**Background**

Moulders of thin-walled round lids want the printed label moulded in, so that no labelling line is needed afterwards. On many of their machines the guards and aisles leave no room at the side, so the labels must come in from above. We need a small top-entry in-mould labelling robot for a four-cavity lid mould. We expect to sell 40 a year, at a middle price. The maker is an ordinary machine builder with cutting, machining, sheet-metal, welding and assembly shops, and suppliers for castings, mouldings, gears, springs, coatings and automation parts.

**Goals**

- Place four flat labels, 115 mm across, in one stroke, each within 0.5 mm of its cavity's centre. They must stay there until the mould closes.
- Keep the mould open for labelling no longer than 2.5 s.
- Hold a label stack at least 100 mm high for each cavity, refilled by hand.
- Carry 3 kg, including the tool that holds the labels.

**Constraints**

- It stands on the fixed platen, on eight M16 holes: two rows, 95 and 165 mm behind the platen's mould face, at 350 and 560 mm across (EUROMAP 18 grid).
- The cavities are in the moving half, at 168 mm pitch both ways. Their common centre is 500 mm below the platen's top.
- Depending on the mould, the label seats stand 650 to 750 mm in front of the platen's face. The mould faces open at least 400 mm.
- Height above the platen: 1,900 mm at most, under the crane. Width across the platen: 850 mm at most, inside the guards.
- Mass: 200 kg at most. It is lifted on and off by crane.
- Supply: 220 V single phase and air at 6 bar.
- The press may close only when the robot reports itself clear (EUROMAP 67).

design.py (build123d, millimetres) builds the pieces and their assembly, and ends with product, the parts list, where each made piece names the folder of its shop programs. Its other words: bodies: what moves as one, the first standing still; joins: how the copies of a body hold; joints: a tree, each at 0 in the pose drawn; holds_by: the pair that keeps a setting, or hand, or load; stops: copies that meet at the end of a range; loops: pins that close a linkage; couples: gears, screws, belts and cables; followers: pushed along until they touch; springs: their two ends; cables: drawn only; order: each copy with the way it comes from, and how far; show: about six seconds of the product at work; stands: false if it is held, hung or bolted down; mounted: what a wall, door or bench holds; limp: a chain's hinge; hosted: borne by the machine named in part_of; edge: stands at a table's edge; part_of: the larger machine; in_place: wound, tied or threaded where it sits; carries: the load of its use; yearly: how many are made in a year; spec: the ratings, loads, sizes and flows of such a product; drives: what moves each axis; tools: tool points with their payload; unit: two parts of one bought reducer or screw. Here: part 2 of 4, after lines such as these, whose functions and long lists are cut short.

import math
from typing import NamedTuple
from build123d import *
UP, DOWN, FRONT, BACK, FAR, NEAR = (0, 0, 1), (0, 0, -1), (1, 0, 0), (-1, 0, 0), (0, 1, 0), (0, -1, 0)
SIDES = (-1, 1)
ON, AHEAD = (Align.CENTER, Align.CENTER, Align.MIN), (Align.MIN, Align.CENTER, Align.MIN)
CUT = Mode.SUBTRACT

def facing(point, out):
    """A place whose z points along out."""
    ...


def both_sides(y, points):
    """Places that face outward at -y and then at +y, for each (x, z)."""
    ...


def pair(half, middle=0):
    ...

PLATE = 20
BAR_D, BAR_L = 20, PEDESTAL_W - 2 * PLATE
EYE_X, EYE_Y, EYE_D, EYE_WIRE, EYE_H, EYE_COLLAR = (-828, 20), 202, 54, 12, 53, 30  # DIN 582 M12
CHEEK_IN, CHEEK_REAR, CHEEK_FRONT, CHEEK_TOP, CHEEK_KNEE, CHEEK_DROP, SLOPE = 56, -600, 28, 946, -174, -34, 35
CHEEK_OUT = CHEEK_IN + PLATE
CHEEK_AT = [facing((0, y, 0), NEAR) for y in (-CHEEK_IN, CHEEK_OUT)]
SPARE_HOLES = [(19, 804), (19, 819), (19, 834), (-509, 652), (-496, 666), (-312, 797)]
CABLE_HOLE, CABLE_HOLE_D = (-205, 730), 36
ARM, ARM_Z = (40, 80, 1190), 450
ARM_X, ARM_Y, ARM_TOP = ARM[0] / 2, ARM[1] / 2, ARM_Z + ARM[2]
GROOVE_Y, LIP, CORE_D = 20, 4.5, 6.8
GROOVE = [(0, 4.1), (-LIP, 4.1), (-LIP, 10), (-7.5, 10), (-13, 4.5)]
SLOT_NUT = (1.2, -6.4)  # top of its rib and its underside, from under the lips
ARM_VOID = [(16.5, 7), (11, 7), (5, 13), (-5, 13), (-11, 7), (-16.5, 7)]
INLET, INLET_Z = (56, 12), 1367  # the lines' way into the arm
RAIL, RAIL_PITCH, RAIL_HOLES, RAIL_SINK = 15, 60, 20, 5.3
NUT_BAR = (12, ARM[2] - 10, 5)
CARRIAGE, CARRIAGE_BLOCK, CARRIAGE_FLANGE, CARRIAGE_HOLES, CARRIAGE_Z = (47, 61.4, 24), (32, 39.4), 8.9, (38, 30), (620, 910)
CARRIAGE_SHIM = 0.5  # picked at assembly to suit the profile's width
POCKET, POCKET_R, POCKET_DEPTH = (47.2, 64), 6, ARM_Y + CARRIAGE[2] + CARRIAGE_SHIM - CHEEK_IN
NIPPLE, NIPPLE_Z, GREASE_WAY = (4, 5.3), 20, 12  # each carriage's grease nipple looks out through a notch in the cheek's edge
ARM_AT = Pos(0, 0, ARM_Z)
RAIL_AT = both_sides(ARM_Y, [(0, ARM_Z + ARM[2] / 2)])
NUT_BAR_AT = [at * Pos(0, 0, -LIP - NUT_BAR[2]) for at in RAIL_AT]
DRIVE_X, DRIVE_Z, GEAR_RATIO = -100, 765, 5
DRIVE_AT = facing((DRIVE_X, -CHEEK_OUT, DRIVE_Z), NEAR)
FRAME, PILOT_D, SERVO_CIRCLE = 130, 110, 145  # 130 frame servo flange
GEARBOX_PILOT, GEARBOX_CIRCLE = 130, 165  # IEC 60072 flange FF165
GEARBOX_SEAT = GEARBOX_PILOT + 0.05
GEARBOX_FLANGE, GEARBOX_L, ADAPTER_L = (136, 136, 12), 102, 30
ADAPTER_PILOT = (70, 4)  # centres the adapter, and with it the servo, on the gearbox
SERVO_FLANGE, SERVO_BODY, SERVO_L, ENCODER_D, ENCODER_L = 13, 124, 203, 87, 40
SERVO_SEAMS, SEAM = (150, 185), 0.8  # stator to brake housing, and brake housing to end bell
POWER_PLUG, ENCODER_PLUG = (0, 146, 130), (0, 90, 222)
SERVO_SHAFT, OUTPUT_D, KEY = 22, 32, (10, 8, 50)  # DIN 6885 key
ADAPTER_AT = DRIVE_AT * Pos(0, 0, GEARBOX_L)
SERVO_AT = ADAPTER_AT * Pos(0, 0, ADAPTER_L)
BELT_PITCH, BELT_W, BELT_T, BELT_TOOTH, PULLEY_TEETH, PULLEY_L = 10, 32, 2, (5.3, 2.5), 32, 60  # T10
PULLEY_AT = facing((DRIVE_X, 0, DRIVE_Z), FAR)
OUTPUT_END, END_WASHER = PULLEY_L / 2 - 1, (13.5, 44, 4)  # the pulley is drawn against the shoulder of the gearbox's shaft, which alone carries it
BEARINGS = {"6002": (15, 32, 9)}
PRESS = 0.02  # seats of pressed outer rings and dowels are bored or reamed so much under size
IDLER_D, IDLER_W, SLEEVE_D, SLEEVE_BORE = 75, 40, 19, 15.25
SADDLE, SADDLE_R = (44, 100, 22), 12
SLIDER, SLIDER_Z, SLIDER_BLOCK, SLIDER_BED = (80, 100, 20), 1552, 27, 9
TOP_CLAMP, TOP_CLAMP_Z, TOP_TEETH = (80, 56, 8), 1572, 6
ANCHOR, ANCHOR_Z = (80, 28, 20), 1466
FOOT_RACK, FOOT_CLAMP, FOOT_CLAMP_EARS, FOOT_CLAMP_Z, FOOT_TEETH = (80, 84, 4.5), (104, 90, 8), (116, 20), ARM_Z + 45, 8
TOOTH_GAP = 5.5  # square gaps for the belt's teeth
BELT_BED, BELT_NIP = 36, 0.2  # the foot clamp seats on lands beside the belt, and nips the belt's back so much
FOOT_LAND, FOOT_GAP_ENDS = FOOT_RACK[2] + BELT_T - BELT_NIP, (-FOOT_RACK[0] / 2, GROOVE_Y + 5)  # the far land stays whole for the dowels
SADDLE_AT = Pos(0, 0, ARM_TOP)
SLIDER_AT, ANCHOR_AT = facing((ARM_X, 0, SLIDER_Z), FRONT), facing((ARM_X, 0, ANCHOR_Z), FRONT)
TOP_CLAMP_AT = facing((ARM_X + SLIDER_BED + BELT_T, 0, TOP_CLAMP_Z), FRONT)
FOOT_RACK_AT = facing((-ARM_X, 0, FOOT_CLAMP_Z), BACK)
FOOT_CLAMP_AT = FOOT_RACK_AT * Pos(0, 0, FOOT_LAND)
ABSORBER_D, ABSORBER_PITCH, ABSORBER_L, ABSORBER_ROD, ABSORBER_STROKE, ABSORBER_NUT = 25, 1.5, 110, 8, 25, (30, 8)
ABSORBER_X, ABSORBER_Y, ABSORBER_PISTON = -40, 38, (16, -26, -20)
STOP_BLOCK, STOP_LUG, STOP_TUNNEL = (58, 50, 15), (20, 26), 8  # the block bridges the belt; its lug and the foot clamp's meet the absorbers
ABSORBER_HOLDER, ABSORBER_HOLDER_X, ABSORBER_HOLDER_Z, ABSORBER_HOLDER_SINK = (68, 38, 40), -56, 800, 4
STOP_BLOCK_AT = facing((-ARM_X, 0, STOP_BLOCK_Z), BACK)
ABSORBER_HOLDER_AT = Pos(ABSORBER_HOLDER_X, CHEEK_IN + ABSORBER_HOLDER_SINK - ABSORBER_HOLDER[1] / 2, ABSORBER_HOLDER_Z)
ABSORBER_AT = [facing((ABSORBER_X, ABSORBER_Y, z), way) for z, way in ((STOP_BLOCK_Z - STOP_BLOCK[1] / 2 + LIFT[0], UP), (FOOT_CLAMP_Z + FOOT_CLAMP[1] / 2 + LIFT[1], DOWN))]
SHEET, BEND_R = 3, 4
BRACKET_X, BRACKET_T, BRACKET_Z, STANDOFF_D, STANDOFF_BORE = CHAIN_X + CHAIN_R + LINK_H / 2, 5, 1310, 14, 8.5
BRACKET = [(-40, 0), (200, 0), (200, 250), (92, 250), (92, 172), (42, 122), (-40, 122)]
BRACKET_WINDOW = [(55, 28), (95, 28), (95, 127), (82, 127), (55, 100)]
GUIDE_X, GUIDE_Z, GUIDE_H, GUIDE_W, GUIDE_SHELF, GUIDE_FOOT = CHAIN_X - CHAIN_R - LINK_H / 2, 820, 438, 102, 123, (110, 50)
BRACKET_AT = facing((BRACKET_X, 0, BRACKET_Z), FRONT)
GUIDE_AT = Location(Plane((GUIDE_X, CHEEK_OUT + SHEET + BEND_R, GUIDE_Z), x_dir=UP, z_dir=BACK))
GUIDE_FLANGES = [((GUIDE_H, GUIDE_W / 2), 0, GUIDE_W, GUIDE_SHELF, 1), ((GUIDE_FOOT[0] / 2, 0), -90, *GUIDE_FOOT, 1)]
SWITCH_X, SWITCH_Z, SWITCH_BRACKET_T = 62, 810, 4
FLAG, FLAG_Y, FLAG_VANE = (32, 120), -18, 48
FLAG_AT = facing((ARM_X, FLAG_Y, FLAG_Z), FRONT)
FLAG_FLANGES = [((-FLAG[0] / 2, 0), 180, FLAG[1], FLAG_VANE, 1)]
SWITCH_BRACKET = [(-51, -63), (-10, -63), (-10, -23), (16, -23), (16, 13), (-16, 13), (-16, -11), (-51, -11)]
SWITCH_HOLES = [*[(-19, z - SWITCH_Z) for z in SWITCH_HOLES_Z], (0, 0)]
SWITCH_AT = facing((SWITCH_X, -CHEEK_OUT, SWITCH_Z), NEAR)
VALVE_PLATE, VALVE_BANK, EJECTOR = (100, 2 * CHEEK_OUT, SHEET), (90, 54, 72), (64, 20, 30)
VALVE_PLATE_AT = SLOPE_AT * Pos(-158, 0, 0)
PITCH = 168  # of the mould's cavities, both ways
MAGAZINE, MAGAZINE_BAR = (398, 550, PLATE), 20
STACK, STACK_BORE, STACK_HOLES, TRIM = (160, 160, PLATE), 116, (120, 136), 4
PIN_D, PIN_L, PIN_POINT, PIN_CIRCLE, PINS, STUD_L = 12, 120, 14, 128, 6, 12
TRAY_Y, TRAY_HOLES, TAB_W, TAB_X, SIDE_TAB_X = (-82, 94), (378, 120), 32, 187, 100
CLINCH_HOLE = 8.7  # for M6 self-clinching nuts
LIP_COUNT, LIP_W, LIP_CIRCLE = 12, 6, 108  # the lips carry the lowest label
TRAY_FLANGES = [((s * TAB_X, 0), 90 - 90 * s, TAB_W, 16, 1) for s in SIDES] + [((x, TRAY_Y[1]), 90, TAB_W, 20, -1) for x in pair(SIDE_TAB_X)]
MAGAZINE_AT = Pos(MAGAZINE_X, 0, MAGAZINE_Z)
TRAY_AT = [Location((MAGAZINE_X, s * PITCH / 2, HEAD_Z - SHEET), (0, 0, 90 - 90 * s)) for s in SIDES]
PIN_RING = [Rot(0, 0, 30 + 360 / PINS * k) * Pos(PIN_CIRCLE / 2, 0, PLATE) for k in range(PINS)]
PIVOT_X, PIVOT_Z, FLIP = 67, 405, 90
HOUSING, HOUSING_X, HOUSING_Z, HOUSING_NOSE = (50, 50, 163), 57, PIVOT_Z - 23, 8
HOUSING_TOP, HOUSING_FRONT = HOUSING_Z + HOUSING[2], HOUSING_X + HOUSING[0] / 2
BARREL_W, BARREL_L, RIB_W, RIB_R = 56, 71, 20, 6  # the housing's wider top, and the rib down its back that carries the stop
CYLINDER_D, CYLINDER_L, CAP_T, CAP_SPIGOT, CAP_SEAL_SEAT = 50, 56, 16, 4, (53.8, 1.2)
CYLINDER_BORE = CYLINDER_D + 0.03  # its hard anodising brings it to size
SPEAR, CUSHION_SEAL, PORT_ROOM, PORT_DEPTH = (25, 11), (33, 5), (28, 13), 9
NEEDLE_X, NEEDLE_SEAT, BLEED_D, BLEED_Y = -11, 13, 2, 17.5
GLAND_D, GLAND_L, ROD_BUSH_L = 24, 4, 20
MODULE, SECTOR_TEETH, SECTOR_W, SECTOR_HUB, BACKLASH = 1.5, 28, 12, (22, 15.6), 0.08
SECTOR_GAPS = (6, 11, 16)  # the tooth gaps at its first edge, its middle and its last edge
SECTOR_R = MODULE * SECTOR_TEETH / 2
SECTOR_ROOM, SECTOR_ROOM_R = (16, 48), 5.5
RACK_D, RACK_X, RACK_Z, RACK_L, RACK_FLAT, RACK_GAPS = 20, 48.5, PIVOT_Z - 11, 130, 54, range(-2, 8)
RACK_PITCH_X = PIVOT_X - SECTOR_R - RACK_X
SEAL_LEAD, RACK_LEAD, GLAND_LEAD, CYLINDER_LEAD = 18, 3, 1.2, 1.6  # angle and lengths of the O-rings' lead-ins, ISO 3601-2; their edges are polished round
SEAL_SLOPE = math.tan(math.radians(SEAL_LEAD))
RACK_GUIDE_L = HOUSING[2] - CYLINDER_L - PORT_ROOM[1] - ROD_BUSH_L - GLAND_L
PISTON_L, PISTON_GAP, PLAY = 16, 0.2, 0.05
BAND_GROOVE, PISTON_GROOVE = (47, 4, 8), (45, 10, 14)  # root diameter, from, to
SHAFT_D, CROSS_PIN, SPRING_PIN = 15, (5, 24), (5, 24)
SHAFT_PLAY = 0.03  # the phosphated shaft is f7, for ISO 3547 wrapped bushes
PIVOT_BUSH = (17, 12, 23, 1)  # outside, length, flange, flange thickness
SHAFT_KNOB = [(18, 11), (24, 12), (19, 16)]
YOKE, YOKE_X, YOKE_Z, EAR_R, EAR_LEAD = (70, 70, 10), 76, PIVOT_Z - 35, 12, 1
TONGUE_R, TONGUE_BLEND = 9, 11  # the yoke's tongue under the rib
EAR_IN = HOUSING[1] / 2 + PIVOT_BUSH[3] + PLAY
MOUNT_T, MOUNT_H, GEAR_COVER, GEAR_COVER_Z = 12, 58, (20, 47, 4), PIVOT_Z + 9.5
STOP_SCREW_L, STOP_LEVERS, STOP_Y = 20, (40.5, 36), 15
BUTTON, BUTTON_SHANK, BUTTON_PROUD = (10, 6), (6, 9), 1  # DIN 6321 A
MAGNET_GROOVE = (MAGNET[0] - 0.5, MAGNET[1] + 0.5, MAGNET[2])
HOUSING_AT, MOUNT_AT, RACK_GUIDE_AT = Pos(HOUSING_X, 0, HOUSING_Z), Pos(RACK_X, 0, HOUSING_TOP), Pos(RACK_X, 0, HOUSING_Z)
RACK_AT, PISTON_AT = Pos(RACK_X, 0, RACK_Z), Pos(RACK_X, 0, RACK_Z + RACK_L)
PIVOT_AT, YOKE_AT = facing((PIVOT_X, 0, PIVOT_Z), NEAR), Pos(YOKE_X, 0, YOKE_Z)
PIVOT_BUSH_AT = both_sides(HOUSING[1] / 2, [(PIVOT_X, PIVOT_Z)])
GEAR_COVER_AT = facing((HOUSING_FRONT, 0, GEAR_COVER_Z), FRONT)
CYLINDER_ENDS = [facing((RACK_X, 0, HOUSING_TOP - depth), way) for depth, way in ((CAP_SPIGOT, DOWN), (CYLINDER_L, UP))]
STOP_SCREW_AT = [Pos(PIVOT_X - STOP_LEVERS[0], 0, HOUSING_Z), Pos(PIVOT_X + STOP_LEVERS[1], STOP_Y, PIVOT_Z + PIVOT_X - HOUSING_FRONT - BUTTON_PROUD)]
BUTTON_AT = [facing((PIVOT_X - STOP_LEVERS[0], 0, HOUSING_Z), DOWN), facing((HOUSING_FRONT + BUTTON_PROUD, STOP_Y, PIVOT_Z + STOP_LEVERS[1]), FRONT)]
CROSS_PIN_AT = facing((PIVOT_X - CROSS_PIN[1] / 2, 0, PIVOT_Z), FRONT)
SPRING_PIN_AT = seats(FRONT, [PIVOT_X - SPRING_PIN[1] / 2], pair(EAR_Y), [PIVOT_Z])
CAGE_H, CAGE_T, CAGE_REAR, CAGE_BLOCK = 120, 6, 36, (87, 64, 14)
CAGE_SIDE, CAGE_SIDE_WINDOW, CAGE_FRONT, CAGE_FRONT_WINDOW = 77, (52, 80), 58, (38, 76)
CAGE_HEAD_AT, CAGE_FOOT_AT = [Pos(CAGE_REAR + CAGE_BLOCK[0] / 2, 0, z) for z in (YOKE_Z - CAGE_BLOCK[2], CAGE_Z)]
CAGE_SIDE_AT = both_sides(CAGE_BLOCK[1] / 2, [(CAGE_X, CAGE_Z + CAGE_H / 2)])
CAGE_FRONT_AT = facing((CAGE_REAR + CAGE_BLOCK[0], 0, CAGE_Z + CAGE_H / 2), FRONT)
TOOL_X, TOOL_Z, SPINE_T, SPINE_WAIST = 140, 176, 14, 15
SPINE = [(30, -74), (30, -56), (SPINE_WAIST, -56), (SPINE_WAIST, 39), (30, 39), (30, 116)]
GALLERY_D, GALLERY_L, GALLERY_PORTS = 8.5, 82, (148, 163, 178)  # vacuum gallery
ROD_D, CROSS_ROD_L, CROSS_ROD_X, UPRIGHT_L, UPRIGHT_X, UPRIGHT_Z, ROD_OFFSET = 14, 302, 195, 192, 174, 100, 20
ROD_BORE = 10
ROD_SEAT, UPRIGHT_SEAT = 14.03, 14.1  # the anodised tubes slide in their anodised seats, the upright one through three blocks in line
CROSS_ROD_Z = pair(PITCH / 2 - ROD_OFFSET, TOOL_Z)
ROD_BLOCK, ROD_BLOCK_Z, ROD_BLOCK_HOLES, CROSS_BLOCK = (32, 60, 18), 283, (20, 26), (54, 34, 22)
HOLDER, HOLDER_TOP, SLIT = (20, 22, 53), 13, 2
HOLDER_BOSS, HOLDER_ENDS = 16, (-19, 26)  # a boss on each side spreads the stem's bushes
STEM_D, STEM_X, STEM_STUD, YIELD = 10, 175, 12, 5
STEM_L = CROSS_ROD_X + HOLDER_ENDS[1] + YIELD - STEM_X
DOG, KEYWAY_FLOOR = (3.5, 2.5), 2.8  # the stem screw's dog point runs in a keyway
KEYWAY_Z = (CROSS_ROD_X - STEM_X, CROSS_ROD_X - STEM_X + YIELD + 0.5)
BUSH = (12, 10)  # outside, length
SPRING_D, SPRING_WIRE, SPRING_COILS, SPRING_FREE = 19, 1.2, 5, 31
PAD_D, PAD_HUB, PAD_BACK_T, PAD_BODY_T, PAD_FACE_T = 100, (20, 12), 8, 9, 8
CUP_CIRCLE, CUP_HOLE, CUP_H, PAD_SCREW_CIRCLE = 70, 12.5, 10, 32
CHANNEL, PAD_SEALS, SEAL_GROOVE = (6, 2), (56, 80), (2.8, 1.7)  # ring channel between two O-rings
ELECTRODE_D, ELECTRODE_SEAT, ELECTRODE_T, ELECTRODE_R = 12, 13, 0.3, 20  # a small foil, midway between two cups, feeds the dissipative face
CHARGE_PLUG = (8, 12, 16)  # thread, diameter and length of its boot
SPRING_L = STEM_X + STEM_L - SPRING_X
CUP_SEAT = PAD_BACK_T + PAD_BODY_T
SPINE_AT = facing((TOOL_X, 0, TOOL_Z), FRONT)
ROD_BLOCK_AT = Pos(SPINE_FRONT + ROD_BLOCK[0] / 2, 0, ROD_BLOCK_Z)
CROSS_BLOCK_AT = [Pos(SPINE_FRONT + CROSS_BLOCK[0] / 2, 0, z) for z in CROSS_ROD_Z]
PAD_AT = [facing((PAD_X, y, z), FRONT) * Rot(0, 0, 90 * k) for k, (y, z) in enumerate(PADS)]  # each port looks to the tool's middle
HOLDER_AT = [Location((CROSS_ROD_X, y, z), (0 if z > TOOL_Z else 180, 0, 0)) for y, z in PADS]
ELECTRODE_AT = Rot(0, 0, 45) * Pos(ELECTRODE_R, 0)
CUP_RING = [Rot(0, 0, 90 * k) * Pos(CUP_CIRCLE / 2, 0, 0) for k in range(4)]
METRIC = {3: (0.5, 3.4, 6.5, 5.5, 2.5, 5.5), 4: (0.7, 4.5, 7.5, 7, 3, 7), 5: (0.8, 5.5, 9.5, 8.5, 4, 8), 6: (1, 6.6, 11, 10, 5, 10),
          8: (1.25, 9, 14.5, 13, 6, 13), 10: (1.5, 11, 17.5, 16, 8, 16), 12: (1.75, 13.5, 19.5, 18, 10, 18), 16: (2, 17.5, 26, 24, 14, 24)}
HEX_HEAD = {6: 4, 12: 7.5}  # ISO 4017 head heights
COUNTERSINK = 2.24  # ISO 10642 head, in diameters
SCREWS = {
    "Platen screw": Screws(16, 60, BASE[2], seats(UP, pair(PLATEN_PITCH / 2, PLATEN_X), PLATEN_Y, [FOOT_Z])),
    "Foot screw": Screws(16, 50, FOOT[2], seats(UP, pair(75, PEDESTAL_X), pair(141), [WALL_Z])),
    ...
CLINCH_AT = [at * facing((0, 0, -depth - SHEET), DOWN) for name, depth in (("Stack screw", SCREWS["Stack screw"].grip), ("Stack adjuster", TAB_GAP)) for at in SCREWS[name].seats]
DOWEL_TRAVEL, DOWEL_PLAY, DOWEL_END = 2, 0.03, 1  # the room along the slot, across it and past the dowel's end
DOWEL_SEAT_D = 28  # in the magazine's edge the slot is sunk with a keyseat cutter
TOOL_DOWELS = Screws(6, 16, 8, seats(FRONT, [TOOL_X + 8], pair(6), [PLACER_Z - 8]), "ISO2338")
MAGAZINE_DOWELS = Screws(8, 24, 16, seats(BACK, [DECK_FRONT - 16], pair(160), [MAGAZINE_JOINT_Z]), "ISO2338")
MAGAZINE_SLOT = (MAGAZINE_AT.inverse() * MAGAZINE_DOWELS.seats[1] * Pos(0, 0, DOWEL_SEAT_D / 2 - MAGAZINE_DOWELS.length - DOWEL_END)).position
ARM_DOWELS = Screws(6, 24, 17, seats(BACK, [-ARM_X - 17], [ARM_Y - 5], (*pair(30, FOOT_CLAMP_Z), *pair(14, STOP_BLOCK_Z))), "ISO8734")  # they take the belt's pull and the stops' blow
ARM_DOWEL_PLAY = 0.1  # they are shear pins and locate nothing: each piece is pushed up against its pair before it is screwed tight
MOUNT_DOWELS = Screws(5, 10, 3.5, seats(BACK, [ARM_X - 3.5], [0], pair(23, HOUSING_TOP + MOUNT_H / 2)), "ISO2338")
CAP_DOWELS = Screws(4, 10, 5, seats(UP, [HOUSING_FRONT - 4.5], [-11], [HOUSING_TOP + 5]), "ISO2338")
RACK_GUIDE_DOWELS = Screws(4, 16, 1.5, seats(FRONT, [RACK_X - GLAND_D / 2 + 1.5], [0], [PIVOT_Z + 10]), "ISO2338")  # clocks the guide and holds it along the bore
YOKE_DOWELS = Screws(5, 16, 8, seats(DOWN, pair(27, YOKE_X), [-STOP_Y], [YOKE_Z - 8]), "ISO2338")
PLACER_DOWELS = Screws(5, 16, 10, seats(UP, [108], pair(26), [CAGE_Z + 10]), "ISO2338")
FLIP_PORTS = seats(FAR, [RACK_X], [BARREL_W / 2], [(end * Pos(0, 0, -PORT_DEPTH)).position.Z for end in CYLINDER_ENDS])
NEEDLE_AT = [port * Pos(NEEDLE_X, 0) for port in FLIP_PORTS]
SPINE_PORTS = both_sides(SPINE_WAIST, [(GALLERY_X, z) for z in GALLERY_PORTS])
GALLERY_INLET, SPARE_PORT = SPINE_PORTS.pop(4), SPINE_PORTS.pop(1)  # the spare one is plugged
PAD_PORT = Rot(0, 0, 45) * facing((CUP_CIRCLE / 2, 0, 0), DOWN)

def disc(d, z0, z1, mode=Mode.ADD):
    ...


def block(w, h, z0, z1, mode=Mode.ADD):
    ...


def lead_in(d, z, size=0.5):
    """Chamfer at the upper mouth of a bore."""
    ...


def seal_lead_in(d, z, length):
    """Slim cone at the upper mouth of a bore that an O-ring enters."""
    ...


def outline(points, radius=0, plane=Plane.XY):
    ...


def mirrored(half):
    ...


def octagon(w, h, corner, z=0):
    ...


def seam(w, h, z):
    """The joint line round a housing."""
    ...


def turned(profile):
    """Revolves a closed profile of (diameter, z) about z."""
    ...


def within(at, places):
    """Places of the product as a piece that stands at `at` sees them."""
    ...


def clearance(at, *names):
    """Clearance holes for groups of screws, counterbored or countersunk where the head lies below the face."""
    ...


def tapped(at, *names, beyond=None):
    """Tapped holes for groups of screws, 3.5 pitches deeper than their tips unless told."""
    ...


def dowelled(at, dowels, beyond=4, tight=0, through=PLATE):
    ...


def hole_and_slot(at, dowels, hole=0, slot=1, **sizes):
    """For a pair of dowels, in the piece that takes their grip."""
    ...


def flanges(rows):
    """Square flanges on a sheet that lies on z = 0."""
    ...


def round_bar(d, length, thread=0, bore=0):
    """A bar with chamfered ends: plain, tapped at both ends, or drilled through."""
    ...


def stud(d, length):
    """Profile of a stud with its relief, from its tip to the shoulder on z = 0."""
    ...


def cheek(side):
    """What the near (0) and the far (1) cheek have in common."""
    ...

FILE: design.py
def make_near_cheek():
    with BuildPart() as plate:
        add(cheek(0))
        with Locations((DRIVE_X, DRIVE_Z)):
            disc(GEARBOX_SEAT, 0, PLATE, CUT)
            lead_in(GEARBOX_SEAT, PLATE)
        tapped(CHEEK_AT[0], "Gearbox screw", "Switch bracket screw", beyond=PLATE)
        with Locations(*SPARE_HOLES):
            disc(6, 0, PLATE, CUT)
    return plate.part


def make_far_cheek():
    with BuildPart() as plate:
        add(cheek(1))
        with BuildSketch(Plane.XY.offset(PLATE)):  # the absorber's holder is let in
            with Locations((ABSORBER_HOLDER_X, ABSORBER_HOLDER_Z + ABSORBER_HOLDER[2] / 2)):
                RectangleRounded(ABSORBER_HOLDER[0] + 2 * POCKET_R, ABSORBER_HOLDER[2] + 2 * PLAY, POCKET_R)
        extrude(amount=-ABSORBER_HOLDER_SINK, mode=CUT)
        clearance(CHEEK_AT[1], "Absorber holder screw")
        tapped(CHEEK_AT[1], "Guide screw", "Unit screw", beyond=PLATE)
        tapped(CHEEK_AT[1], "Ejector screw")
    return plate.part


def make_absorber_holder():
    with BuildPart() as holder:
        Box(*ABSORBER_HOLDER, align=ON)
        with within(ABSORBER_HOLDER_AT, ABSORBER_AT[:1]):
            disc(ABSORBER_D, -ABSORBER_L, 0, CUT)
        tapped(ABSORBER_HOLDER_AT, "Absorber holder screw")
    return holder.part


def make_carriage_shim():
    with BuildPart() as shim:
        Box(CARRIAGE[0] - 1, CARRIAGE_BLOCK[1], CARRIAGE_SHIM, align=ON)
        with GridLocations(*CARRIAGE_HOLES, 2, 2):
            Hole(METRIC[5][1] / 2)
    return shim.part


def make_cheek_spacer():
    return round_bar(BAR_D, 2 * CHEEK_IN, thread=8)


def make_idler_axle():
    bore, _, width = BEARINGS["6002"]
    with BuildPart() as axle:
        add(round_bar(bore - 0.01, 2 * CHEEK_IN, thread=8))
        disc(SLEEVE_D, *pair(IDLER_W / 2 - width, CHEEK_IN))
    return axle.part


def make_idler_sleeve():
    return round_bar(SLEEVE_D, CHEEK_IN - IDLER_W / 2, bore=SLEEVE_BORE)


def make_idler():
    _, seat, width = BEARINGS["6002"]
    end = IDLER_W / 2
    with BuildPart() as idler:
        turned(mirrored([(seat - 4, end - width), (seat - PRESS, end - width), (seat - PRESS, end - 0.5), (seat + 1, end), (IDLER_D - 2, end), (IDLER_D, end - 1)]))
    return idler.part


def guide_web():
    with BuildSketch() as web:
        Rectangle(GUIDE_H, GUIDE_W, align=Align.MIN)
        with Locations(*[(142, y) for y in (18, 28, 76, 86)]):  # for cable ties
            SlotOverall(16, 4, mode=CUT)
    return web.sketch


def make_chain_guide():
    with BuildPart() as guide:
        extrude(guide_web(), amount=SHEET)
        flanges(GUIDE_FLANGES)
        clearance(GUIDE_AT, "Guide screw", "Fixed end screw")
    return guide.part


def make_switch_bracket():
    with BuildPart() as bracket:
        extrude(outline(SWITCH_BRACKET, 4), amount=SWITCH_BRACKET_T)
        with Locations(*SWITCH_HOLES):
            disc(9, 0, SWITCH_BRACKET_T, CUT)
        clearance(SWITCH_AT, "Switch bracket screw")
    return bracket.part


def make_valve_plate():
    with BuildPart() as plate:
        with BuildSketch():
            RectangleRounded(*VALVE_PLATE[:2], 4)
        extrude(amount=SHEET)
        clearance(VALVE_PLATE_AT, "Valve plate screw", "Valve screw")
    return plate.part


# Magazine

def make_magazine_frame():
    window = (MAGAZINE[0] - 3 * MAGAZINE_BAR) / 2
    with BuildPart() as frame:
        with BuildSketch():
            add(octagon(*MAGAZINE[:2], 4))
            with GridLocations(window + MAGAZINE_BAR, 0, 2, 1):
                RectangleRounded(window, MAGAZINE[1] - 2 * MAGAZINE_BAR, 4, mode=CUT)
        extrude(amount=PLATE)
        tapped(MAGAZINE_AT, "Magazine screw", "Tray screw", "Tray adjuster", beyond=PLATE)
        dowelled(MAGAZINE_AT, MAGAZINE_DOWELS._replace(seats=MAGAZINE_DOWELS.seats[:1]))
        with Locations(MAGAZINE_SLOT):
            Cylinder(DOWEL_SEAT_D / 2, MAGAZINE_DOWELS.d + DOWEL_PLAY, mode=CUT)
    return frame.part


def tray_web():
    with BuildSketch() as web:
        with Locations((0, sum(TRAY_Y) / 2)):
            RectangleRounded(MAGAZINE[0] - 2, TRAY_Y[1] - TRAY_Y[0], 4)
        with GridLocations(MAGAZINE[0], 0, 2, 1):  # bend reliefs
            Rectangle(MAGAZINE[0] - 2 * TAB_X, TAB_W + 2 * BEND_R, mode=CUT)
        with GridLocations(PITCH, 0, 2, 1):
            Circle(STACK_BORE / 2 + TRIM / 2, mode=CUT)
            with PolarLocations(LIP_CIRCLE / 2 + LIP_W, LIP_COUNT, 180 / LIP_COUNT):
                SlotOverall(2 * LIP_W, LIP_W)
        with GridLocations(*TRAY_HOLES, 2, 2):
            SlotCenterToCenter(TRIM, METRIC[6][1], rotation=90, mode=CUT)
    return web.sketch


def make_tray():
    with BuildPart() as tray:
        extrude(tray_web(), amount=SHEET)
        flanges(TRAY_FLANGES)
        with within(TRAY_AT[1], CLINCH_AT):
            disc(CLINCH_HOLE, -SHEET, 0, CUT)
    return tray.part


def make_stack_plate():
    with BuildPart() as plate:
        with BuildSketch():
            add(octagon(*STACK[:2], 4))
            Circle(STACK_BORE / 2, mode=CUT)
            with GridLocations(*STACK_HOLES, 2, 2):
                SlotCenterToCenter(TRIM, 7, mode=CUT)
        extrude(amount=PLATE)
        with Locations(*PIN_RING):
            disc(6, -PLATE, 0, CUT)
    return plate.part


def make_guide_pin():
    with BuildPart() as pin:
        turned([*stud(6, STUD_L), (PIN_D, 0), (PIN_D, PIN_L - PIN_POINT), (3, PIN_L), (0, PIN_L)])
    return pin.part


# Arm

def arm_section():
    with BuildSketch() as section:
        RectangleRounded(*ARM[:2], 2)
        with Locations(*[Location((s * ARM_X, y), 90 - 90 * s) for s in SIDES for y in pair(GROOVE_Y)], *[Location((0, s * ARM_Y), 90 * s) for s in SIDES]):
            Polygon(*mirrored(GROOVE), align=None, mode=CUT)
        Polygon(*mirrored(ARM_VOID), align=None, mode=CUT)
        with GridLocations(0, 2 * GROOVE_Y, 1, 2):
            Circle(CORE_D / 2, mode=CUT)
    return section.sketch


def make_arm():
    with BuildPart() as arm:
        extrude(arm_section(), amount=ARM[2])
        tapped(ARM_AT, "Saddle screw")
        dowelled(ARM_AT, ARM_DOWELS, beyond=1, tight=PRESS)
        hole_and_slot(ARM_AT, MOUNT_DOWELS, through=LIP)
        with BuildSketch(Plane.YZ.offset(ARM_X)):
            with Locations((0, INLET_Z - ARM_Z)):
                SlotOverall(*INLET, rotation=90)
        extrude(amount=-LIP, mode=CUT)
    return arm.part


def make_rail_nut_bar():
    with BuildPart() as bar:
        Box(*NUT_BAR, align=ON)
        tapped(NUT_BAR_AT[0], "Rail screw")
    return bar.part


def make_belt_saddle():
    with BuildPart() as saddle:
        Box(*SADDLE, align=ON)
        fillet(saddle.edges().filter_by(Axis.Y).group_by(Axis.Z)[-1], SADDLE_R)
        clearance(SADDLE_AT, "Saddle screw")
    return saddle.part


def tooth_gaps(middle, count, ends, bed):
    with BuildSketch(Plane.XY.offset(bed - BELT_TOOTH[1])) as gaps:
        with Locations((sum(ends) / 2, middle)), GridLocations(0, BELT_PITCH, 1, count):
            SlotCenterToCenter(ends[1] - ends[0], TOOTH_GAP)
    extrude(gaps.sketch, amount=BELT_TOOTH[1] + BELT_T, mode=CUT)


def make_tension_slider():
    with BuildPart() as slider:
        block(*SLIDER[:2], 0, SLIDER_BED)
        with Locations((0, (SLIDER_BLOCK - SLIDER[1]) / 2)):
            block(SLIDER[0], SLIDER_BLOCK, 0, SLIDER[2])
        tooth_gaps(TOP_CLAMP_Z - SLIDER_Z, TOP_TEETH, pair(SLIDER[0] / 2), SLIDER_BED)
        clearance(SLIDER_AT, "Tensioner screw")
        tapped(SLIDER_AT, "Top clamp screw")
        tapped(SLIDER_AT, "Tension screw", beyond=BELT_PITCH + 4)  # takes up more than one tooth of the belt
    return slider.part


def make_tension_anchor():
    with BuildPart() as anchor:
        Box(*ANCHOR, align=ON)
        clearance(ANCHOR_AT, "Tensioner screw", "Tension screw")
    return anchor.part


def make_top_clamp():
    with BuildPart() as clamp:
        Box(*TOP_CLAMP, align=ON)
        clearance(TOP_CLAMP_AT, "Top clamp screw")
    return clamp.part


def make_toothed_plate():
    with BuildPart() as plate:
        block(*FOOT_RACK[:2], 0, FOOT_LAND)
        block(BELT_BED, FOOT_RACK[1], FOOT_RACK[2], FOOT_LAND, CUT)
        tooth_gaps(0, FOOT_TEETH, FOOT_GAP_ENDS, FOOT_RACK[2])
        clearance(FOOT_RACK_AT, "Foot clamp screw")
        dowelled(FOOT_RACK_AT, ARM_DOWELS, tight=-ARM_DOWEL_PLAY)
    return plate.part


def make_foot_clamp():
    with BuildPart() as clamp:
        with BuildSketch() as plate:
            RectangleRounded(*FOOT_CLAMP[:2], 2)
            with Locations((0, (FOOT_CLAMP[1] - FOOT_CLAMP_EARS[1]) / 2)):
                Rectangle(*FOOT_CLAMP_EARS)
            fillet([v for v in plate.vertices() if v.Y > 0 and abs(v.X) < FOOT_CLAMP[0] / 2 + 1], 5.5)
        extrude(amount=FOOT_CLAMP[2])
        with Locations((ABSORBER_Y, 0)):
            block(STOP_LUG[0], FOOT_CLAMP[1], 0, STOP_LUG[1] - FOOT_LAND)
        clearance(FOOT_CLAMP_AT, "Foot clamp screw")
        dowelled(FOOT_CLAMP_AT, ARM_DOWELS, tight=-ARM_DOWEL_PLAY, through=STOP_LUG[1])
    return clamp.part


def make_stop_block():
    with BuildPart() as stop:
        Box(*STOP_BLOCK, align=ON)
        block(BELT_BED, STOP_BLOCK[1], 0, STOP_TUNNEL, CUT)
        with Locations((ABSORBER_Y, 0)):
            block(STOP_LUG[0], STOP_BLOCK[1], 0, STOP_LUG[1])
        clearance(STOP_BLOCK_AT, "Stop block screw")
        dowelled(STOP_BLOCK_AT, ARM_DOWELS, tight=-ARM_DOWEL_PLAY, through=STOP_LUG[1])
    return stop.part


def make_chain_bracket():
    with BuildPart() as bracket:
        extrude(outline(BRACKET, 3), amount=BRACKET_T)
        extrude(outline(BRACKET_WINDOW, 7), amount=BRACKET_T, mode=CUT)
        clearance(BRACKET_AT, "Bracket screw", "Moving end screw")
    return bracket.part


def make_standoff():
    return round_bar(STANDOFF_D, BRACKET_X - ARM_X, bore=STANDOFF_BORE)


def flag_web():
    with BuildSketch() as web:
        Rectangle(*FLAG)
    return web.sketch


def make_flag():
    with BuildPart() as flag:
        extrude(flag_web(), amount=SHEET)
        flanges(FLAG_FLANGES)
        clearance(FLAG_AT, "Flag screw")
    return flag.part


# Wrist

def cylinder_end(at, k):
    """Cushion seal's seat, port, needle and bleed hole of the upper (0) or the lower (1) end of the flip cylinder."""
    with within(at, [CYLINDER_ENDS[k]]):
        disc(CUSHION_SEAL[0], -CUSHION_SEAL[1], 0, CUT)
        disc(PORT_ROOM[0], -PORT_ROOM[1], 0, CUT)
        with Locations((NEEDLE_X, SIDES[k] * BLEED_Y)):
            disc(BLEED_D, -PORT_DEPTH, 0, CUT)
    with within(at, [FLIP_PORTS[k]]):
        disc(5, -BARREL_W / 2, 0, CUT)
    with within(at, [NEEDLE_AT[k]]):
        disc(5, -NEEDLE_SEAT, 0, CUT)
        disc(BLEED_D, -BARREL_W / 2, 0, CUT)


def make_wrist_mount():
    """Closes the cylinder and hangs the wrist on the arm."""
    with BuildPart() as mount:
        with Locations((ARM_X - RACK_X, 0)):
            Box(HOUSING_FRONT - ARM_X, BARREL_W, CAP_T, align=AHEAD)
            Box(MOUNT_T, BARREL_W, MOUNT_H, align=AHEAD)
        disc(CYLINDER_D - PLAY, -CAP_SPIGOT, 0)
        chamfer(mount.edges().sort_by(Axis.Z)[0], 0.5)
        cylinder_end(MOUNT_AT, 0)
        clearance(MOUNT_AT, "Mount screw", "Cap screw")
        tapped(MOUNT_AT, "Housing screw")
        dowelled(MOUNT_AT, MOUNT_DOWELS, beyond=1.5, tight=PRESS)
        dowelled(MOUNT_AT, CAP_DOWELS)
    return mount.part


def make_wrist_housing():
    half, top, rear = HOUSING[0] / 2, HOUSING[2], RACK_X - BARREL_W / 2 - HOUSING_X
    with BuildPart() as housing:
        Box(*HOUSING, align=ON)
        fillet(housing.edges().filter_by(Axis.Y).group_by(Axis.Z)[0].sort_by(Axis.X)[-1], HOUSING_NOSE)
        with Locations((rear, 0, top - BARREL_L)):
            Box(half - rear, BARREL_W, BARREL_L, align=AHEAD)
        with Locations((rear, 0, BUTTON[1])):
            Box(-rear, RIB_W, top - BUTTON[1], align=AHEAD)
        fillet([e for e in housing.edges().filter_by(Axis.X) if abs(e.center().Y) < RIB_W and e.center().Z > half], RIB_R)
        with within(HOUSING_AT, [RACK_GUIDE_AT]):
            disc(CYLINDER_BORE, top - CYLINDER_L, top, CUT)
            disc(CAP_SEAL_SEAT[0], top - CAP_SEAL_SEAT[1], top, CUT)
            seal_lead_in(CYLINDER_BORE, top - CAP_SEAL_SEAT[1], CYLINDER_LEAD)
            disc(PORT_ROOM[0], RACK_GUIDE_L + GLAND_L, top, CUT)
            disc(GLAND_D, 0, top, CUT)
            seal_lead_in(GLAND_D, RACK_GUIDE_L + GLAND_L, GLAND_LEAD)
        cylinder_end(HOUSING_AT, 1)
        with BuildSketch(Plane.YZ.offset(half)):
            RectangleRounded(SECTOR_ROOM[0], 2 * SECTOR_ROOM[1], SECTOR_ROOM_R)
        extrude(amount=RACK_X - HOUSING_FRONT, mode=CUT)
        with within(HOUSING_AT, PIVOT_BUSH_AT):
            disc(PIVOT_BUSH[0], -half, 0, CUT)
            lead_in(PIVOT_BUSH[0], 0)
        with within(HOUSING_AT, BUTTON_AT):
            disc(BUTTON[0] + 0.5, -BUTTON[1], 0, CUT)
            disc(BUTTON_SHANK[0] - PRESS, -BUTTON[1] - BUTTON_SHANK[1] - 2, 0, CUT)
        with within(HOUSING_AT, SCREWS["Housing screw"].seats):
            disc(METRIC[5][2], 0, BARREL_L - SCREWS["Housing screw"].grip, CUT)
        clearance(HOUSING_AT, "Housing screw")
        tapped(HOUSING_AT, "Cap screw", "Gear cover screw", "Reed switch screw", "Splitter screw")
        dowelled(HOUSING_AT, CAP_DOWELS, beyond=2, tight=PRESS)
        dowelled(HOUSING_AT, RACK_GUIDE_DOWELS, tight=PRESS, through=RACK_D / 2)
    return housing.part


def make_rack_guide():
    """A bronze sleeve whose lower half shell backs the rack behind the mesh."""
    with BuildPart() as guide:
        add(round_bar(GLAND_D + 2 * PRESS, RACK_GUIDE_L, bore=RACK_D))
        lead_in(RACK_D, RACK_GUIDE_L, 0.3)
        Box(GLAND_D, 2 * GLAND_D, SECTOR_ROOM[1], align=AHEAD, mode=CUT)
        dowelled(RACK_GUIDE_AT, RACK_GUIDE_DOWELS)
    return guide.part


def make_gear_cover():
    with BuildPart() as cover:
        with BuildSketch():
            RectangleRounded(*GEAR_COVER[:2], 2)
        extrude(amount=GEAR_COVER[2])
        clearance(GEAR_COVER_AT, "Gear cover screw")
    return cover.part


def make_piston():
    d, (spear, length) = CYLINDER_D - 2 * PISTON_GAP, SPEAR
    grooves = [point for root, low, high in (BAND_GROOVE, PISTON_GROOVE) for point in ((d, low), (root, low), (root, high), (d, high))]
    top = PISTON_L + length
    with BuildPart() as piston:  # the lower spear is the rod's pilot
        turned([(0, 0), (RACK_D, 0), (RACK_D, 0.5 - length), (RACK_D + 1, -length), (spear - 1.5, -length), (spear, 1.5 - length), (spear, 0), (d - 1, 0), (d, 0.5), *grooves,
                (d, PISTON_L - 0.5), (d - 1, PISTON_L), (spear, PISTON_L), (spear, top - 1.5), (spear - 1.5, top), (0, top)])
        clearance(PISTON_AT, "Piston screw")
        add(make_ring(*MAGNET_GROOVE), mode=CUT)
    return piston.part


def make_rack():
    flank, half = math.tan(math.radians(20)), math.pi * MODULE / 4 + BACKLASH / 2
    gap = mirrored([(h, half + h * flank) for h in (2 * MODULE, -1.25 * MODULE)])
    d = RACK_D - PLAY
    tip = d - 2 * RACK_LEAD * SEAL_SLOPE
    with BuildPart() as rack:  # the upper lead-in opens the seal, and the lower one keeps the end from scraping the bronze guide
        turned([(0, 0), (tip, 0), (d, RACK_LEAD), (d, RACK_L - RACK_LEAD), (tip, RACK_L), (0, RACK_L)])
        with Locations((RACK_PITCH_X + MODULE + RACK_D / 2, 0)):
            block(RACK_D, RACK_D, 0, RACK_FLAT, CUT)
        with BuildSketch(Plane.XZ):
            with Locations(*[(RACK_PITCH_X, PIVOT_Z - RACK_Z + (k + 0.5) * math.pi * MODULE) for k in RACK_GAPS]):
                Polygon(*gap, align=None)
        extrude(amount=RACK_D, both=True, mode=CUT)
        tapped(RACK_AT, "Piston screw")
    return rack.part


def tooth_gap():
    """One gap between the sector's involute teeth, about the x axis."""
    angle = math.radians(20)
    base, root, tip = SECTOR_R * math.cos(angle), SECTOR_R - 1.25 * MODULE, SECTOR_R + 1.2 * MODULE
    start = (math.pi * MODULE / 4 + BACKLASH / 2) / SECTOR_R - math.tan(angle) + angle
    radii = [base + (tip - base) * (k / 5) ** 2 for k in range(6)]
    turns = [start + math.tan(math.acos(base / r)) - math.acos(base / r) for r in radii]
    flank = [(r * math.cos(t), r * math.sin(t)) for r, t in zip(radii, turns)]
    with BuildSketch() as gap:
        with BuildLine():
            Polyline((root, 0), (root * math.cos(start), root * math.sin(start)), flank[0])
            Spline(*flank)
            Line(flank[-1], (tip, 0))
            mirror(about=Plane.XZ)
        make_face()
    return gap.sketch


def sector_blank():
    """The wedge that keeps its teeth, and the hub."""
    turns = [2 * math.pi * gap / SECTOR_TEETH for gap in SECTOR_GAPS]
    with BuildSketch() as blank:
        Polygon((0, 0), *[(2 * SECTOR_R * math.cos(t), 2 * SECTOR_R * math.sin(t)) for t in turns], align=None)
        Circle(SECTOR_HUB[0] / 2 + 0.5)
        fillet([v for v in blank.vertices() if 1 < abs(v.Y) < SECTOR_HUB[0] / 2 + 0.5], 3.2)
    return blank.sketch


def make_sector():
    gap, blank = tooth_gap(), sector_blank()
    with BuildPart() as sector:
        with BuildSketch():
            Circle(SECTOR_R + MODULE)
            with PolarLocations(0, SECTOR_TEETH):
                add(gap, mode=CUT)
            add(blank, mode=Mode.INTERSECT)
        extrude(amount=SECTOR_W / 2, both=True)
        disc(SECTOR_HUB[0], *pair(SECTOR_HUB[1] / 2))
        disc(SHAFT_D, *pair(SECTOR_HUB[1] / 2), CUT)
        with Locations(Pos(), Rot(180, 0, 0)):
            lead_in(SHAFT_D, SECTOR_HUB[1] / 2)
        with Locations(facing((0, 0, 0), FRONT)):
            disc(CROSS_PIN[0], -CROSS_PIN[1] / 2 - DOWEL_END, SECTOR_R, CUT)
    return sector.part

def make_pivot_shaft():
    with BuildPart() as shaft:
        z = YOKE[1] / 2
        disc(SHAFT_D - SHAFT_PLAY, -z, z)
        for d, length in SHAFT_KNOB:
            disc(d, z, z + length)
            z += length
        ends = shaft.edges().filter_by(GeomType.CIRCLE).sort_by(Axis.Z)
        chamfer([ends[0], ends[-1]], 1)
        with within(PIVOT_AT, [CROSS_PIN_AT]):
            disc(CROSS_PIN[0] - PRESS, 0, CROSS_PIN[1], CUT)
        with within(PIVOT_AT, SPRING_PIN_AT):
            disc(SPRING_PIN[0], 0, SPRING_PIN[1], CUT)
    return shaft.part


def yoke_plate():
    """The square plate with its tongue."""
    with BuildSketch() as plate:
        Rectangle(*YOKE[:2])
        SlotCenterPoint((-YOKE[0] / 2, 0), (PIVOT_X - STOP_LEVERS[0] - YOKE_X, 0), 2 * TONGUE_R)
        fillet([v for v in plate.vertices() if abs(v.X + YOKE[0] / 2) < 0.1 and abs(v.Y) < YOKE[1] / 4], TONGUE_BLEND)
    return plate.sketch


def make_yoke():
    x, z, plate = PIVOT_X - YOKE_X, PIVOT_Z - YOKE_Z, yoke_plate()
    fork = [(EAR_IN, 0), (EAR_IN, z + EAR_R - EAR_LEAD), (EAR_IN + 2 * EAR_LEAD, z + EAR_R + EAR_LEAD)]
    with BuildPart() as yoke:
        with BuildSketch(Plane.XZ):
            with Locations((x, 0)):
                Rectangle(2 * EAR_R, z, align=ON[1:])
            with Locations((x, z)):
                Circle(EAR_R)
        extrude(amount=YOKE[1] / 2, both=True)
        extrude(outline([*fork, *[(-y, h) for y, h in reversed(fork)]], plane=Plane.YZ), amount=YOKE[0], both=True, mode=CUT)
        extrude(plate, amount=YOKE[2])
        with within(YOKE_AT, both_sides(YOKE[1] / 2, [(PIVOT_X, PIVOT_Z)])):
            disc(SHAFT_D, -EAR_IN, 0, CUT)
            lead_in(SHAFT_D, 0)
        with within(YOKE_AT, SPRING_PIN_AT):
            disc(SPRING_PIN[0], 0, SPRING_PIN[1], CUT)
        with within(YOKE_AT, STOP_SCREW_AT):
            disc(8, -STOP_SCREW_L, 0, CUT)  # M8 x 1
        tapped(YOKE_AT, "Yoke screw")
        dowelled(YOKE_AT, YOKE_DOWELS, tight=PRESS)
    return yoke.part


def make_cage_head():
    with BuildPart() as head:
        Box(*CAGE_BLOCK, align=ON)
        with within(CAGE_HEAD_AT, STOP_SCREW_AT[1:]):  # way for the stop screw's key
            Hole(METRIC[8][1] / 2)
        hole_and_slot(CAGE_HEAD_AT, YOKE_DOWELS)
        clearance(CAGE_HEAD_AT, "Yoke screw")
        tapped(CAGE_HEAD_AT, "Cage side screw", "Cage front screw")
    return head.part


def make_cage_foot():
    with BuildPart() as foot:
        Box(*CAGE_BLOCK, align=ON)
        hole_and_slot(CAGE_FOOT_AT, PLACER_DOWELS, tight=PRESS)
        clearance(CAGE_FOOT_AT, "Cylinder screw")
        tapped(CAGE_FOOT_AT, "Cage side screw", "Cage front screw")
    return foot.part


def cage_plate(width, window, at, screws):
    with BuildPart() as plate:
        with BuildSketch():
            RectangleRounded(width, CAGE_H, 1)
            RectangleRounded(*window, 6, mode=CUT)
        extrude(amount=CAGE_T)
        clearance(at, screws)
    return plate.part


def make_cage_side():
    return cage_plate(CAGE_SIDE, CAGE_SIDE_WINDOW, CAGE_SIDE_AT[0], "Cage side screw")


def make_cage_front():
    return cage_plate(CAGE_FRONT, CAGE_FRONT_WINDOW, CAGE_FRONT_AT, "Cage front screw")


# Tool

def make_spine():
    with BuildPart() as spine:
        extrude(outline([*SPINE, *[(-x, y) for x, y in reversed(SPINE)]]), amount=SPINE_T)
        fillet([e for e in spine.edges().filter_by(Axis.Z) if abs(e.center().X) < SPINE_WAIST + 1], 9)
        with Locations(facing((0, SPINE[0][1], SPINE_T / 2), FAR)):
            disc(GALLERY_D, 0, GALLERY_L, CUT)
            with Locations((0, 0, GALLERY_L)):  # the drill's point
                Cone(GALLERY_D / 2, 0, 0.3 * GALLERY_D, align=ON, mode=CUT)
            disc(10, 0, 16, CUT)
        with within(SPINE_AT, [*SPINE_PORTS, GALLERY_INLET, SPARE_PORT]):
            disc(5, -SPINE_WAIST, 0, CUT)
        clearance(SPINE_AT, "Tool screw", "Cross block screw")
        tapped(SPINE_AT, "Rod block screw", "Distributor screw")
        hole_and_slot(SPINE_AT, TOOL_DOWELS, tight=PRESS)
    return spine.part


def make_rod_block():
    with BuildPart() as top:
        Box(*ROD_BLOCK)
        with within(ROD_BLOCK_AT, [Pos(UPRIGHT_X, 0, ROD_BLOCK_Z)]):
            Hole(UPRIGHT_SEAT / 2)
        with GridLocations(*ROD_BLOCK_HOLES, 2, 2):  # spare threads for other tools
            Hole(4 / 2)
        clearance(ROD_BLOCK_AT, "Rod block screw")
    return top.part


def make_cross_block():
    at, z = CROSS_BLOCK_AT[0], CROSS_ROD_Z[0]
    with BuildPart() as cross:
        Box(*CROSS_BLOCK)
        with within(at, [Pos(UPRIGHT_X, 0, z)]):
            Hole(UPRIGHT_SEAT / 2)
        with within(at, [facing((CROSS_ROD_X, 0, z), FAR)]):
            Hole(ROD_SEAT / 2)
        tapped(at, "Cross block screw", "Cross rod set screw", "Upright set screw")
    return cross.part


def make_cross_rod():
    return round_bar(ROD_D, CROSS_ROD_L, bore=ROD_BORE)  # drawn h9 tube in reamed holes


def make_upright_rod():
    return round_bar(ROD_D, UPRIGHT_L, bore=ROD_BORE)


def make_pad_holder():
    with BuildPart() as holder:
        block(*HOLDER[:2], HOLDER_TOP - HOLDER[2], HOLDER_TOP)
        with Locations(facing((0, 0, 0), FRONT)):
            disc(HOLDER_BOSS, *HOLDER_ENDS)
            Hole(BUSH[0] / 2)
        with Locations(*[facing((x, 0, 0), way) for x, way in zip(HOLDER_ENDS, (BACK, FRONT))]):
            lead_in(BUSH[0], 0)
        with Locations(facing((0, 0, -ROD_OFFSET), FAR)):
            Hole(ROD_SEAT / 2)
        clearance(HOLDER_AT[-1], "Holder screw")
        tapped(HOLDER_AT[-1], "Holder screw", "Stem screw")
        block(SLIT, HOLDER[1], HOLDER_TOP - HOLDER[2], -ROD_OFFSET, CUT)
    return holder.part


def make_pad_stem():
    d = STEM_D - PLAY
    with BuildPart() as stem:
        turned([*[(across, STEM_L - z) for across, z in stud(8, STEM_STUD)], (d, STEM_L), (d, 0.5), (d - 1, 0), (0, 0)])
        with BuildSketch(Plane.YZ.offset(-KEYWAY_FLOOR)):
            SlotCenterPoint((0, sum(KEYWAY_Z) / 2), (0, KEYWAY_Z[1]), DOG[0] + PLAY)
        extrude(amount=-STEM_D, mode=CUT)
    return stem.part


def make_pad_spring():
    with BuildPart() as spring:
        disc(SPRING_D, 0, SPRING_L)
        disc(SPRING_D - 2 * SPRING_WIRE, 0, SPRING_L, CUT)
    return spring.part


def make_pad_back():
    with BuildPart() as back:
        disc(PAD_D, 0, PAD_BACK_T)
        disc(PAD_HUB[0], -PAD_HUB[1], 0)
        disc(8, -PAD_HUB[1], STEM_STUD + 4 - PAD_HUB[1], CUT)  # blind: the stem is earthed
        with Locations(ELECTRODE_AT):
            Hole(METRIC[CHARGE_PLUG[0]][1] / 2)
        for middle, (width, depth) in [(CUP_CIRCLE, CHANNEL), *[(bore + 2, SEAL_GROOVE) for bore in PAD_SEALS]]:
            with BuildSketch(Plane.XY.offset(PAD_BACK_T)):
                Circle((middle + width) / 2)
                Circle((middle - width) / 2, mode=CUT)
            extrude(amount=-depth, mode=CUT)
        with Locations(PAD_PORT):
            disc(5, -PAD_BACK_T, 0, CUT)
        clearance(PAD_AT[0], "Rim screw")
        tapped(PAD_AT[0], "Pad screw")
    return back.part


def make_pad_body():
    at = PAD_AT[0] * Pos(0, 0, PAD_BACK_T)
    with BuildPart() as body:
        disc(PAD_D, 0, PAD_BODY_T)
        with Locations(*CUP_RING):
            Hole(5 / 2)
        with Locations(ELECTRODE_AT):
            Hole(CHARGE_PLUG[0] / 2)
        clearance(at, "Pad screw")
        tapped(at, "Rim screw")
    return body.part


def make_electrode():
    with BuildPart() as foil:
        disc(ELECTRODE_D, 0, ELECTRODE_T)
    return foil.part


def make_pad_face():
    with BuildPart() as face:
        disc(PAD_D, 0, PAD_FACE_T)
        with Locations(ELECTRODE_AT):
            disc(ELECTRODE_SEAT, 0, ELECTRODE_T, CUT)
        with Locations(*CUP_RING):
            Hole(CUP_HOLE / 2)
        clearance(PAD_AT[0] * Pos(0, 0, CUP_SEAT), "Pad screw")
    return face.part


# Standard parts

def hexagon(flats, z0, z1, mode=Mode.ADD):
    with BuildSketch(Plane.XY.offset(z0)) as sketch:
        RegularPolygon(flats / 2, 6, major_radius=False)
    extrude(sketch.sketch, amount=z1 - z0, mode=mode)


def make_screw(screws):
    d = screws.d
    _, _, _, head, key, flats = METRIC[d]
    with BuildPart() as screw:
        disc(d, -screws.length, 0)
        chamfer(screw.edges().sort_by(Axis.Z)[0], min(0.12 * d, 0.6))
        if screws.norm == "ISO4762":
            turned([(0, 0), (head, 0), (head, 0.9 * d), (head - 0.2 * d, d), (0, d)])
            hexagon(key, 0.45 * d, d, CUT)
        elif screws.norm == "ISO10642":
            turned([(0, 0), (COUNTERSINK * d, 0), (0, -COUNTERSINK * d / 2)])
            hexagon(d / 2 + 0.5, -0.44 * d, 0, CUT)
        elif screws.norm == "ISO4017":
            hexagon(flats, 0, HEX_HEAD[d])
        else:
            hexagon(d / 2, -0.45 * d, 0, CUT)
    return screw.part


def make_nut(d, height):
    with BuildPart() as nut:
        hexagon(METRIC[d][5], 0, height)
        Hole(d / 2)
    return nut.part


def make_ring(bore, outside, length):
    with BuildPart() as ring:
        disc(outside, 0, length)
        if bore:
            Hole(bore / 2)
    return ring.part


def make_bearing_ring(name, inner):
    bore, outside, width = BEARINGS[name]
    race = bore + 0.32 * (outside - bore)
    return make_ring(bore, race, width) if inner else make_ring(race + 0.1, outside, width)


def make_stem_screw():
    screws = SCREWS["Stem screw"]
    with BuildPart() as screw:
        add(make_screw(screws._replace(length=screws.length - DOG[1])))
        disc(DOG[0], -screws.length, 0)
    return screw.part


def make_stop_screw():
    with BuildPart() as screw:
        disc(8, -STOP_SCREW_L, 0)
        chamfer(screw.edges().filter_by(GeomType.CIRCLE), 0.8)
        hexagon(4, -STOP_SCREW_L, 4 - STOP_SCREW_L, CUT)
    return screw.part


def make_stop_button():
    with BuildPart() as button:
        disc(BUTTON[0], -BUTTON[1], 0)
        disc(BUTTON_SHANK[0], -BUTTON[1] - BUTTON_SHANK[1], 0)
        ends = button.edges().filter_by(GeomType.CIRCLE).sort_by(Axis.Z)
        chamfer([ends[0], ends[-1]], 0.5)
    return button.part


def make_spring_pin():
    d, length = SPRING_PIN
    with BuildPart() as pin:  # it is 5.4 across until it is driven in
        add(round_bar(d + 2 * PRESS, length, bore=d - 2))
        Box(d, 0.6, length, align=AHEAD, mode=CUT)
    return pin.part


def make_piston_band():
    root, low, high = BAND_GROOVE
    with BuildPart() as strip:
        add(make_ring(root, CYLINDER_D - PLAY, high - low - 2 * PLAY))
        Box(CYLINDER_D, 2, high - low, align=AHEAD, mode=CUT)
    return strip.part


def make_cushion_needle():
    with BuildPart() as needle:
        turned([(0, 2), (5, 2), (5, -7), (2.5, -7), (2.5, 2 - NEEDLE_SEAT), (1, -2 - NEEDLE_SEAT), (0, -2 - NEEDLE_SEAT)])
        hexagon(2.5, 0, 2, CUT)
    return needle.part


def make_o_ring(bore, cord):
    with BuildPart() as ring:
        Torus((bore + cord) / 2, cord / 2)
    return ring.part


def make_slot_nut(d):
    with BuildPart() as nut:
        half = [(4.35, SLOT_NUT[1]), (6.75, -4), (6.75, 0), (3.9, 0), (3.9, SLOT_NUT[0])]
        extrude(outline([*half, *[(-x, z) for x, z in reversed(half)]], plane=Plane.XZ), amount=11, both=True)
        Hole(d / 2)
    return nut.part


def make_clinch_nut():
    with BuildPart() as nut:
        disc(11, 0, 4)
        disc(CLINCH_HOLE, -0.9, 0)
        Hole(6 / 2)
    return nut.part


def make_pull_dowel():
    with BuildPart() as pin:
        add(round_bar(*CROSS_PIN))
        disc(3, CROSS_PIN[1] - 6, CROSS_PIN[1], CUT)
    return pin.part


def make_cable_bush():
    with BuildPart() as bush:
        disc(CABLE_HOLE_D + 0.6, 0, PLATE)
        disc(CABLE_HOLE_D + 6, -2, 0)
        Hole(CABLE_HOLE_D / 2 - 3)
    return bush.part


def make_inlet_grommet():
    with BuildPart() as grommet:
        for grow, z0, z1, mode in ((0, -LIP, 0, Mode.ADD), (3, 0, 1.5, Mode.ADD), (1.6, -LIP - 1.5, -LIP, Mode.ADD), (-3, -LIP - 1.5, 1.5, CUT)):
            with BuildSketch(Plane.XY.offset(z0)):
                SlotOverall(INLET[0] + grow, INLET[1] + grow, rotation=90)
            extrude(amount=z1 - z0, mode=mode)
    return grommet.part


def make_charge_plug():
    d, boot, length = CHARGE_PLUG
    with BuildPart() as plug:  # the lead is potted in, and only the sprung pin at its tip is bare
        disc(boot, -length, 0)
        hexagon(boot, -5, 0)
        disc(d, 0, CUP_SEAT - 0.5)
        disc(1.5, 0, CUP_SEAT)
    return plug.part


def make_eye_nut():
    with BuildPart() as eye:
        turned([(0, 0), (EYE_COLLAR, 0), (EYE_COLLAR, 5), (20, 11), (0, 11)])
        with Locations(facing((0, 0, EYE_H - EYE_D / 2 + 2), FRONT)):
            Torus((EYE_D - EYE_WIRE) / 2, EYE_WIRE / 2 - 0.5)
        disc(12, 0, 16, CUT)
    return eye.part


def rail_section(play):
    w, waist = RAIL / 2 + play, 5.5 + play
    half = [(w, -play), (w, 6.75), (waist, 8.7), (waist, 10.2), (w, 12), (w, 14.25 + play), (w - 0.75, RAIL + play)]
    return outline([*half, *[(-x, z) for x, z in reversed(half)]], plane=Plane.XZ)


def make_rail():
    with BuildPart() as rail:
        extrude(rail_section(0), amount=ARM[2] / 2, both=True)
        clearance(RAIL_AT[0], "Rail screw")
    return rail.part


def make_carriage():
    width, length, top = CARRIAGE
    with BuildPart() as carriage:
        block(*CARRIAGE_BLOCK, 4.3, top)
        block(width, CARRIAGE_BLOCK[1], top - CARRIAGE_FLANGE, top)
        block(CARRIAGE_BLOCK[0] - 1, length, 4.3, top - 1)  # end caps with wipers
        with Locations(facing((0, length / 2, NIPPLE_Z), FAR)):
            hexagon(NIPPLE[0] + 1, 0, 2)
            disc(NIPPLE[0], 0, NIPPLE[1])
        extrude(rail_section(0.05), amount=length, both=True, mode=CUT)
        with GridLocations(*CARRIAGE_HOLES, 2, 2):
            disc(5, top - CARRIAGE_FLANGE, top, CUT)
    return carriage.part


def make_gearbox_case():
    with BuildPart() as case:
        block(FRAME, FRAME, 0, GEARBOX_L)
        with GridLocations(FRAME, FRAME, 2, 2):  # room for the flange screws
            block(34, 34, 0, GEARBOX_L, CUT)
        extrude(octagon(*GEARBOX_FLANGE[:2], 4), amount=GEARBOX_FLANGE[2])
        disc(GEARBOX_PILOT - 0.03, -8, 0)
        disc(ADAPTER_PILOT[0] - 0.02, GEARBOX_L, GEARBOX_L + ADAPTER_PILOT[1])
        disc(70, -30, 0)
        disc(40.1, -30, 20, CUT)
        disc(90, 19.9, 78, CUT)
        disc(44.1, 78, GEARBOX_L + ADAPTER_PILOT[1], CUT)
        with Locations(facing((-50, FRAME / 2 - 2, 22), FAR) * Pos(12, 0, 0)):  # filler plug
            disc(14, 0, 2, CUT)
        with Locations((FRAME / 2, 0)):  # seat of the rating plate
            block(3, 36, 46, 50, CUT)
        clearance(DRIVE_AT, "Gearbox screw")
        tapped(DRIVE_AT, "Adapter screw")
    return case.part


def make_gearbox_input():
    with BuildPart() as sun:
        disc(18, 50.1, 74)
        disc(50, 74, 77.9)
        disc(44, 74, GEARBOX_L + 20)
        disc(SERVO_SHAFT, 80, GEARBOX_L + 20, CUT)
    return sun.part


def key_seat(length, height):
    with Locations((0, OUTPUT_D / 2 - 5 + height / 2)):
        block(KEY[0], height, *pair(length / 2), CUT)


def make_gearbox_output():
    """Planet carrier and shaft, about the pulley's middle."""
    with BuildPart() as shaft:
        disc(86, -CHEEK_OUT - 50, -CHEEK_OUT - 20)
        disc(40, -CHEEK_OUT - 20, -PULLEY_L / 2)
        disc(OUTPUT_D, -PULLEY_L / 2, OUTPUT_END)
        key_seat(KEY[2], KEY[1])
        tapped(PULLEY_AT, "Draw screw")
    return shaft.part


def make_key():
    with BuildPart() as key:
        Box(*KEY)
    return key.part


def make_motor_adapter():
    with BuildPart() as adapter:
        extrude(octagon(FRAME + 2, FRAME + 2, 8), amount=ADAPTER_L)
        disc(60, 0, ADAPTER_L, CUT)
        disc(ADAPTER_PILOT[0], 0, ADAPTER_PILOT[1] + 1, CUT)
        disc(PILOT_D, ADAPTER_L - 7, ADAPTER_L, CUT)
        with Locations(facing((0, -25, 13), FRONT)):  # way to the clamp hub's screw
            disc(8, 0, FRAME, CUT)
            disc(18, FRAME / 2 - 1, FRAME, CUT)
        clearance(ADAPTER_AT, "Adapter screw")
        tapped(ADAPTER_AT, "Servo screw")
    return adapter.part


def round_plug(at, base):
    """A round connector that stands on the servo, with its coupling ring."""
    with Locations(facing((0, 0, at[2]), FAR)):
        disc(24, base, at[1] - 1)
        disc(28, max(at[1] - 34, base + 2), at[1])


def make_servo_case():
    half = SERVO_BODY / 2
    with BuildPart() as case:
        with BuildSketch(Plane.XY.offset(SERVO_FLANGE)):
            Rectangle(SERVO_BODY, SERVO_BODY)
            with GridLocations(SERVO_BODY, SERVO_BODY, 2, 2):
                RectangleRounded(40, 40, 8, mode=CUT)
            with PolarLocations(half, 4), Locations(*[(0, y) for y in (-34, -26, 26, 34)]):  # ribs
                Rectangle(4, 3, mode=CUT)
        extrude(amount=SERVO_L - SERVO_FLANGE)
        extrude(octagon(SERVO_BODY, SERVO_BODY, 32, SERVO_SEAMS[1]), amount=SERVO_L - SERVO_SEAMS[1])
        for z in SERVO_SEAMS:
            seam(SERVO_BODY, SERVO_BODY, z)
        extrude(octagon(FRAME, FRAME, 9), amount=SERVO_FLANGE)
        disc(PILOT_D - 0.03, -6, 0)
        with Locations((0, half + 8)):  # terminal box
            block(50, 20, 102, SERVO_L - 1)
        with Locations((0, half + 16.5)):  # its lid
            block(52, 3, 101, SERVO_L)
        with Locations(facing((0, 0, POWER_PLUG[2]), FAR)):
            block(40, 40, half + 18, half + 22)
            disc(29, half + 22, POWER_PLUG[1] - 38)
        with Locations(facing((0, 0, 182), FAR)):  # cap of the brake leads
            disc(22, half + 18, half + 34)
        round_plug(POWER_PLUG, half + 18)
        turned_room = [(26, -6, 8), (52, 8, 23), (106, 23, 186), (52, 186, 201), (26, 201, SERVO_L)]
        for d, z0, z1 in turned_room:
            disc(d, z0, z1, CUT)
        clearance(SERVO_AT, "Servo screw")
    return case.part
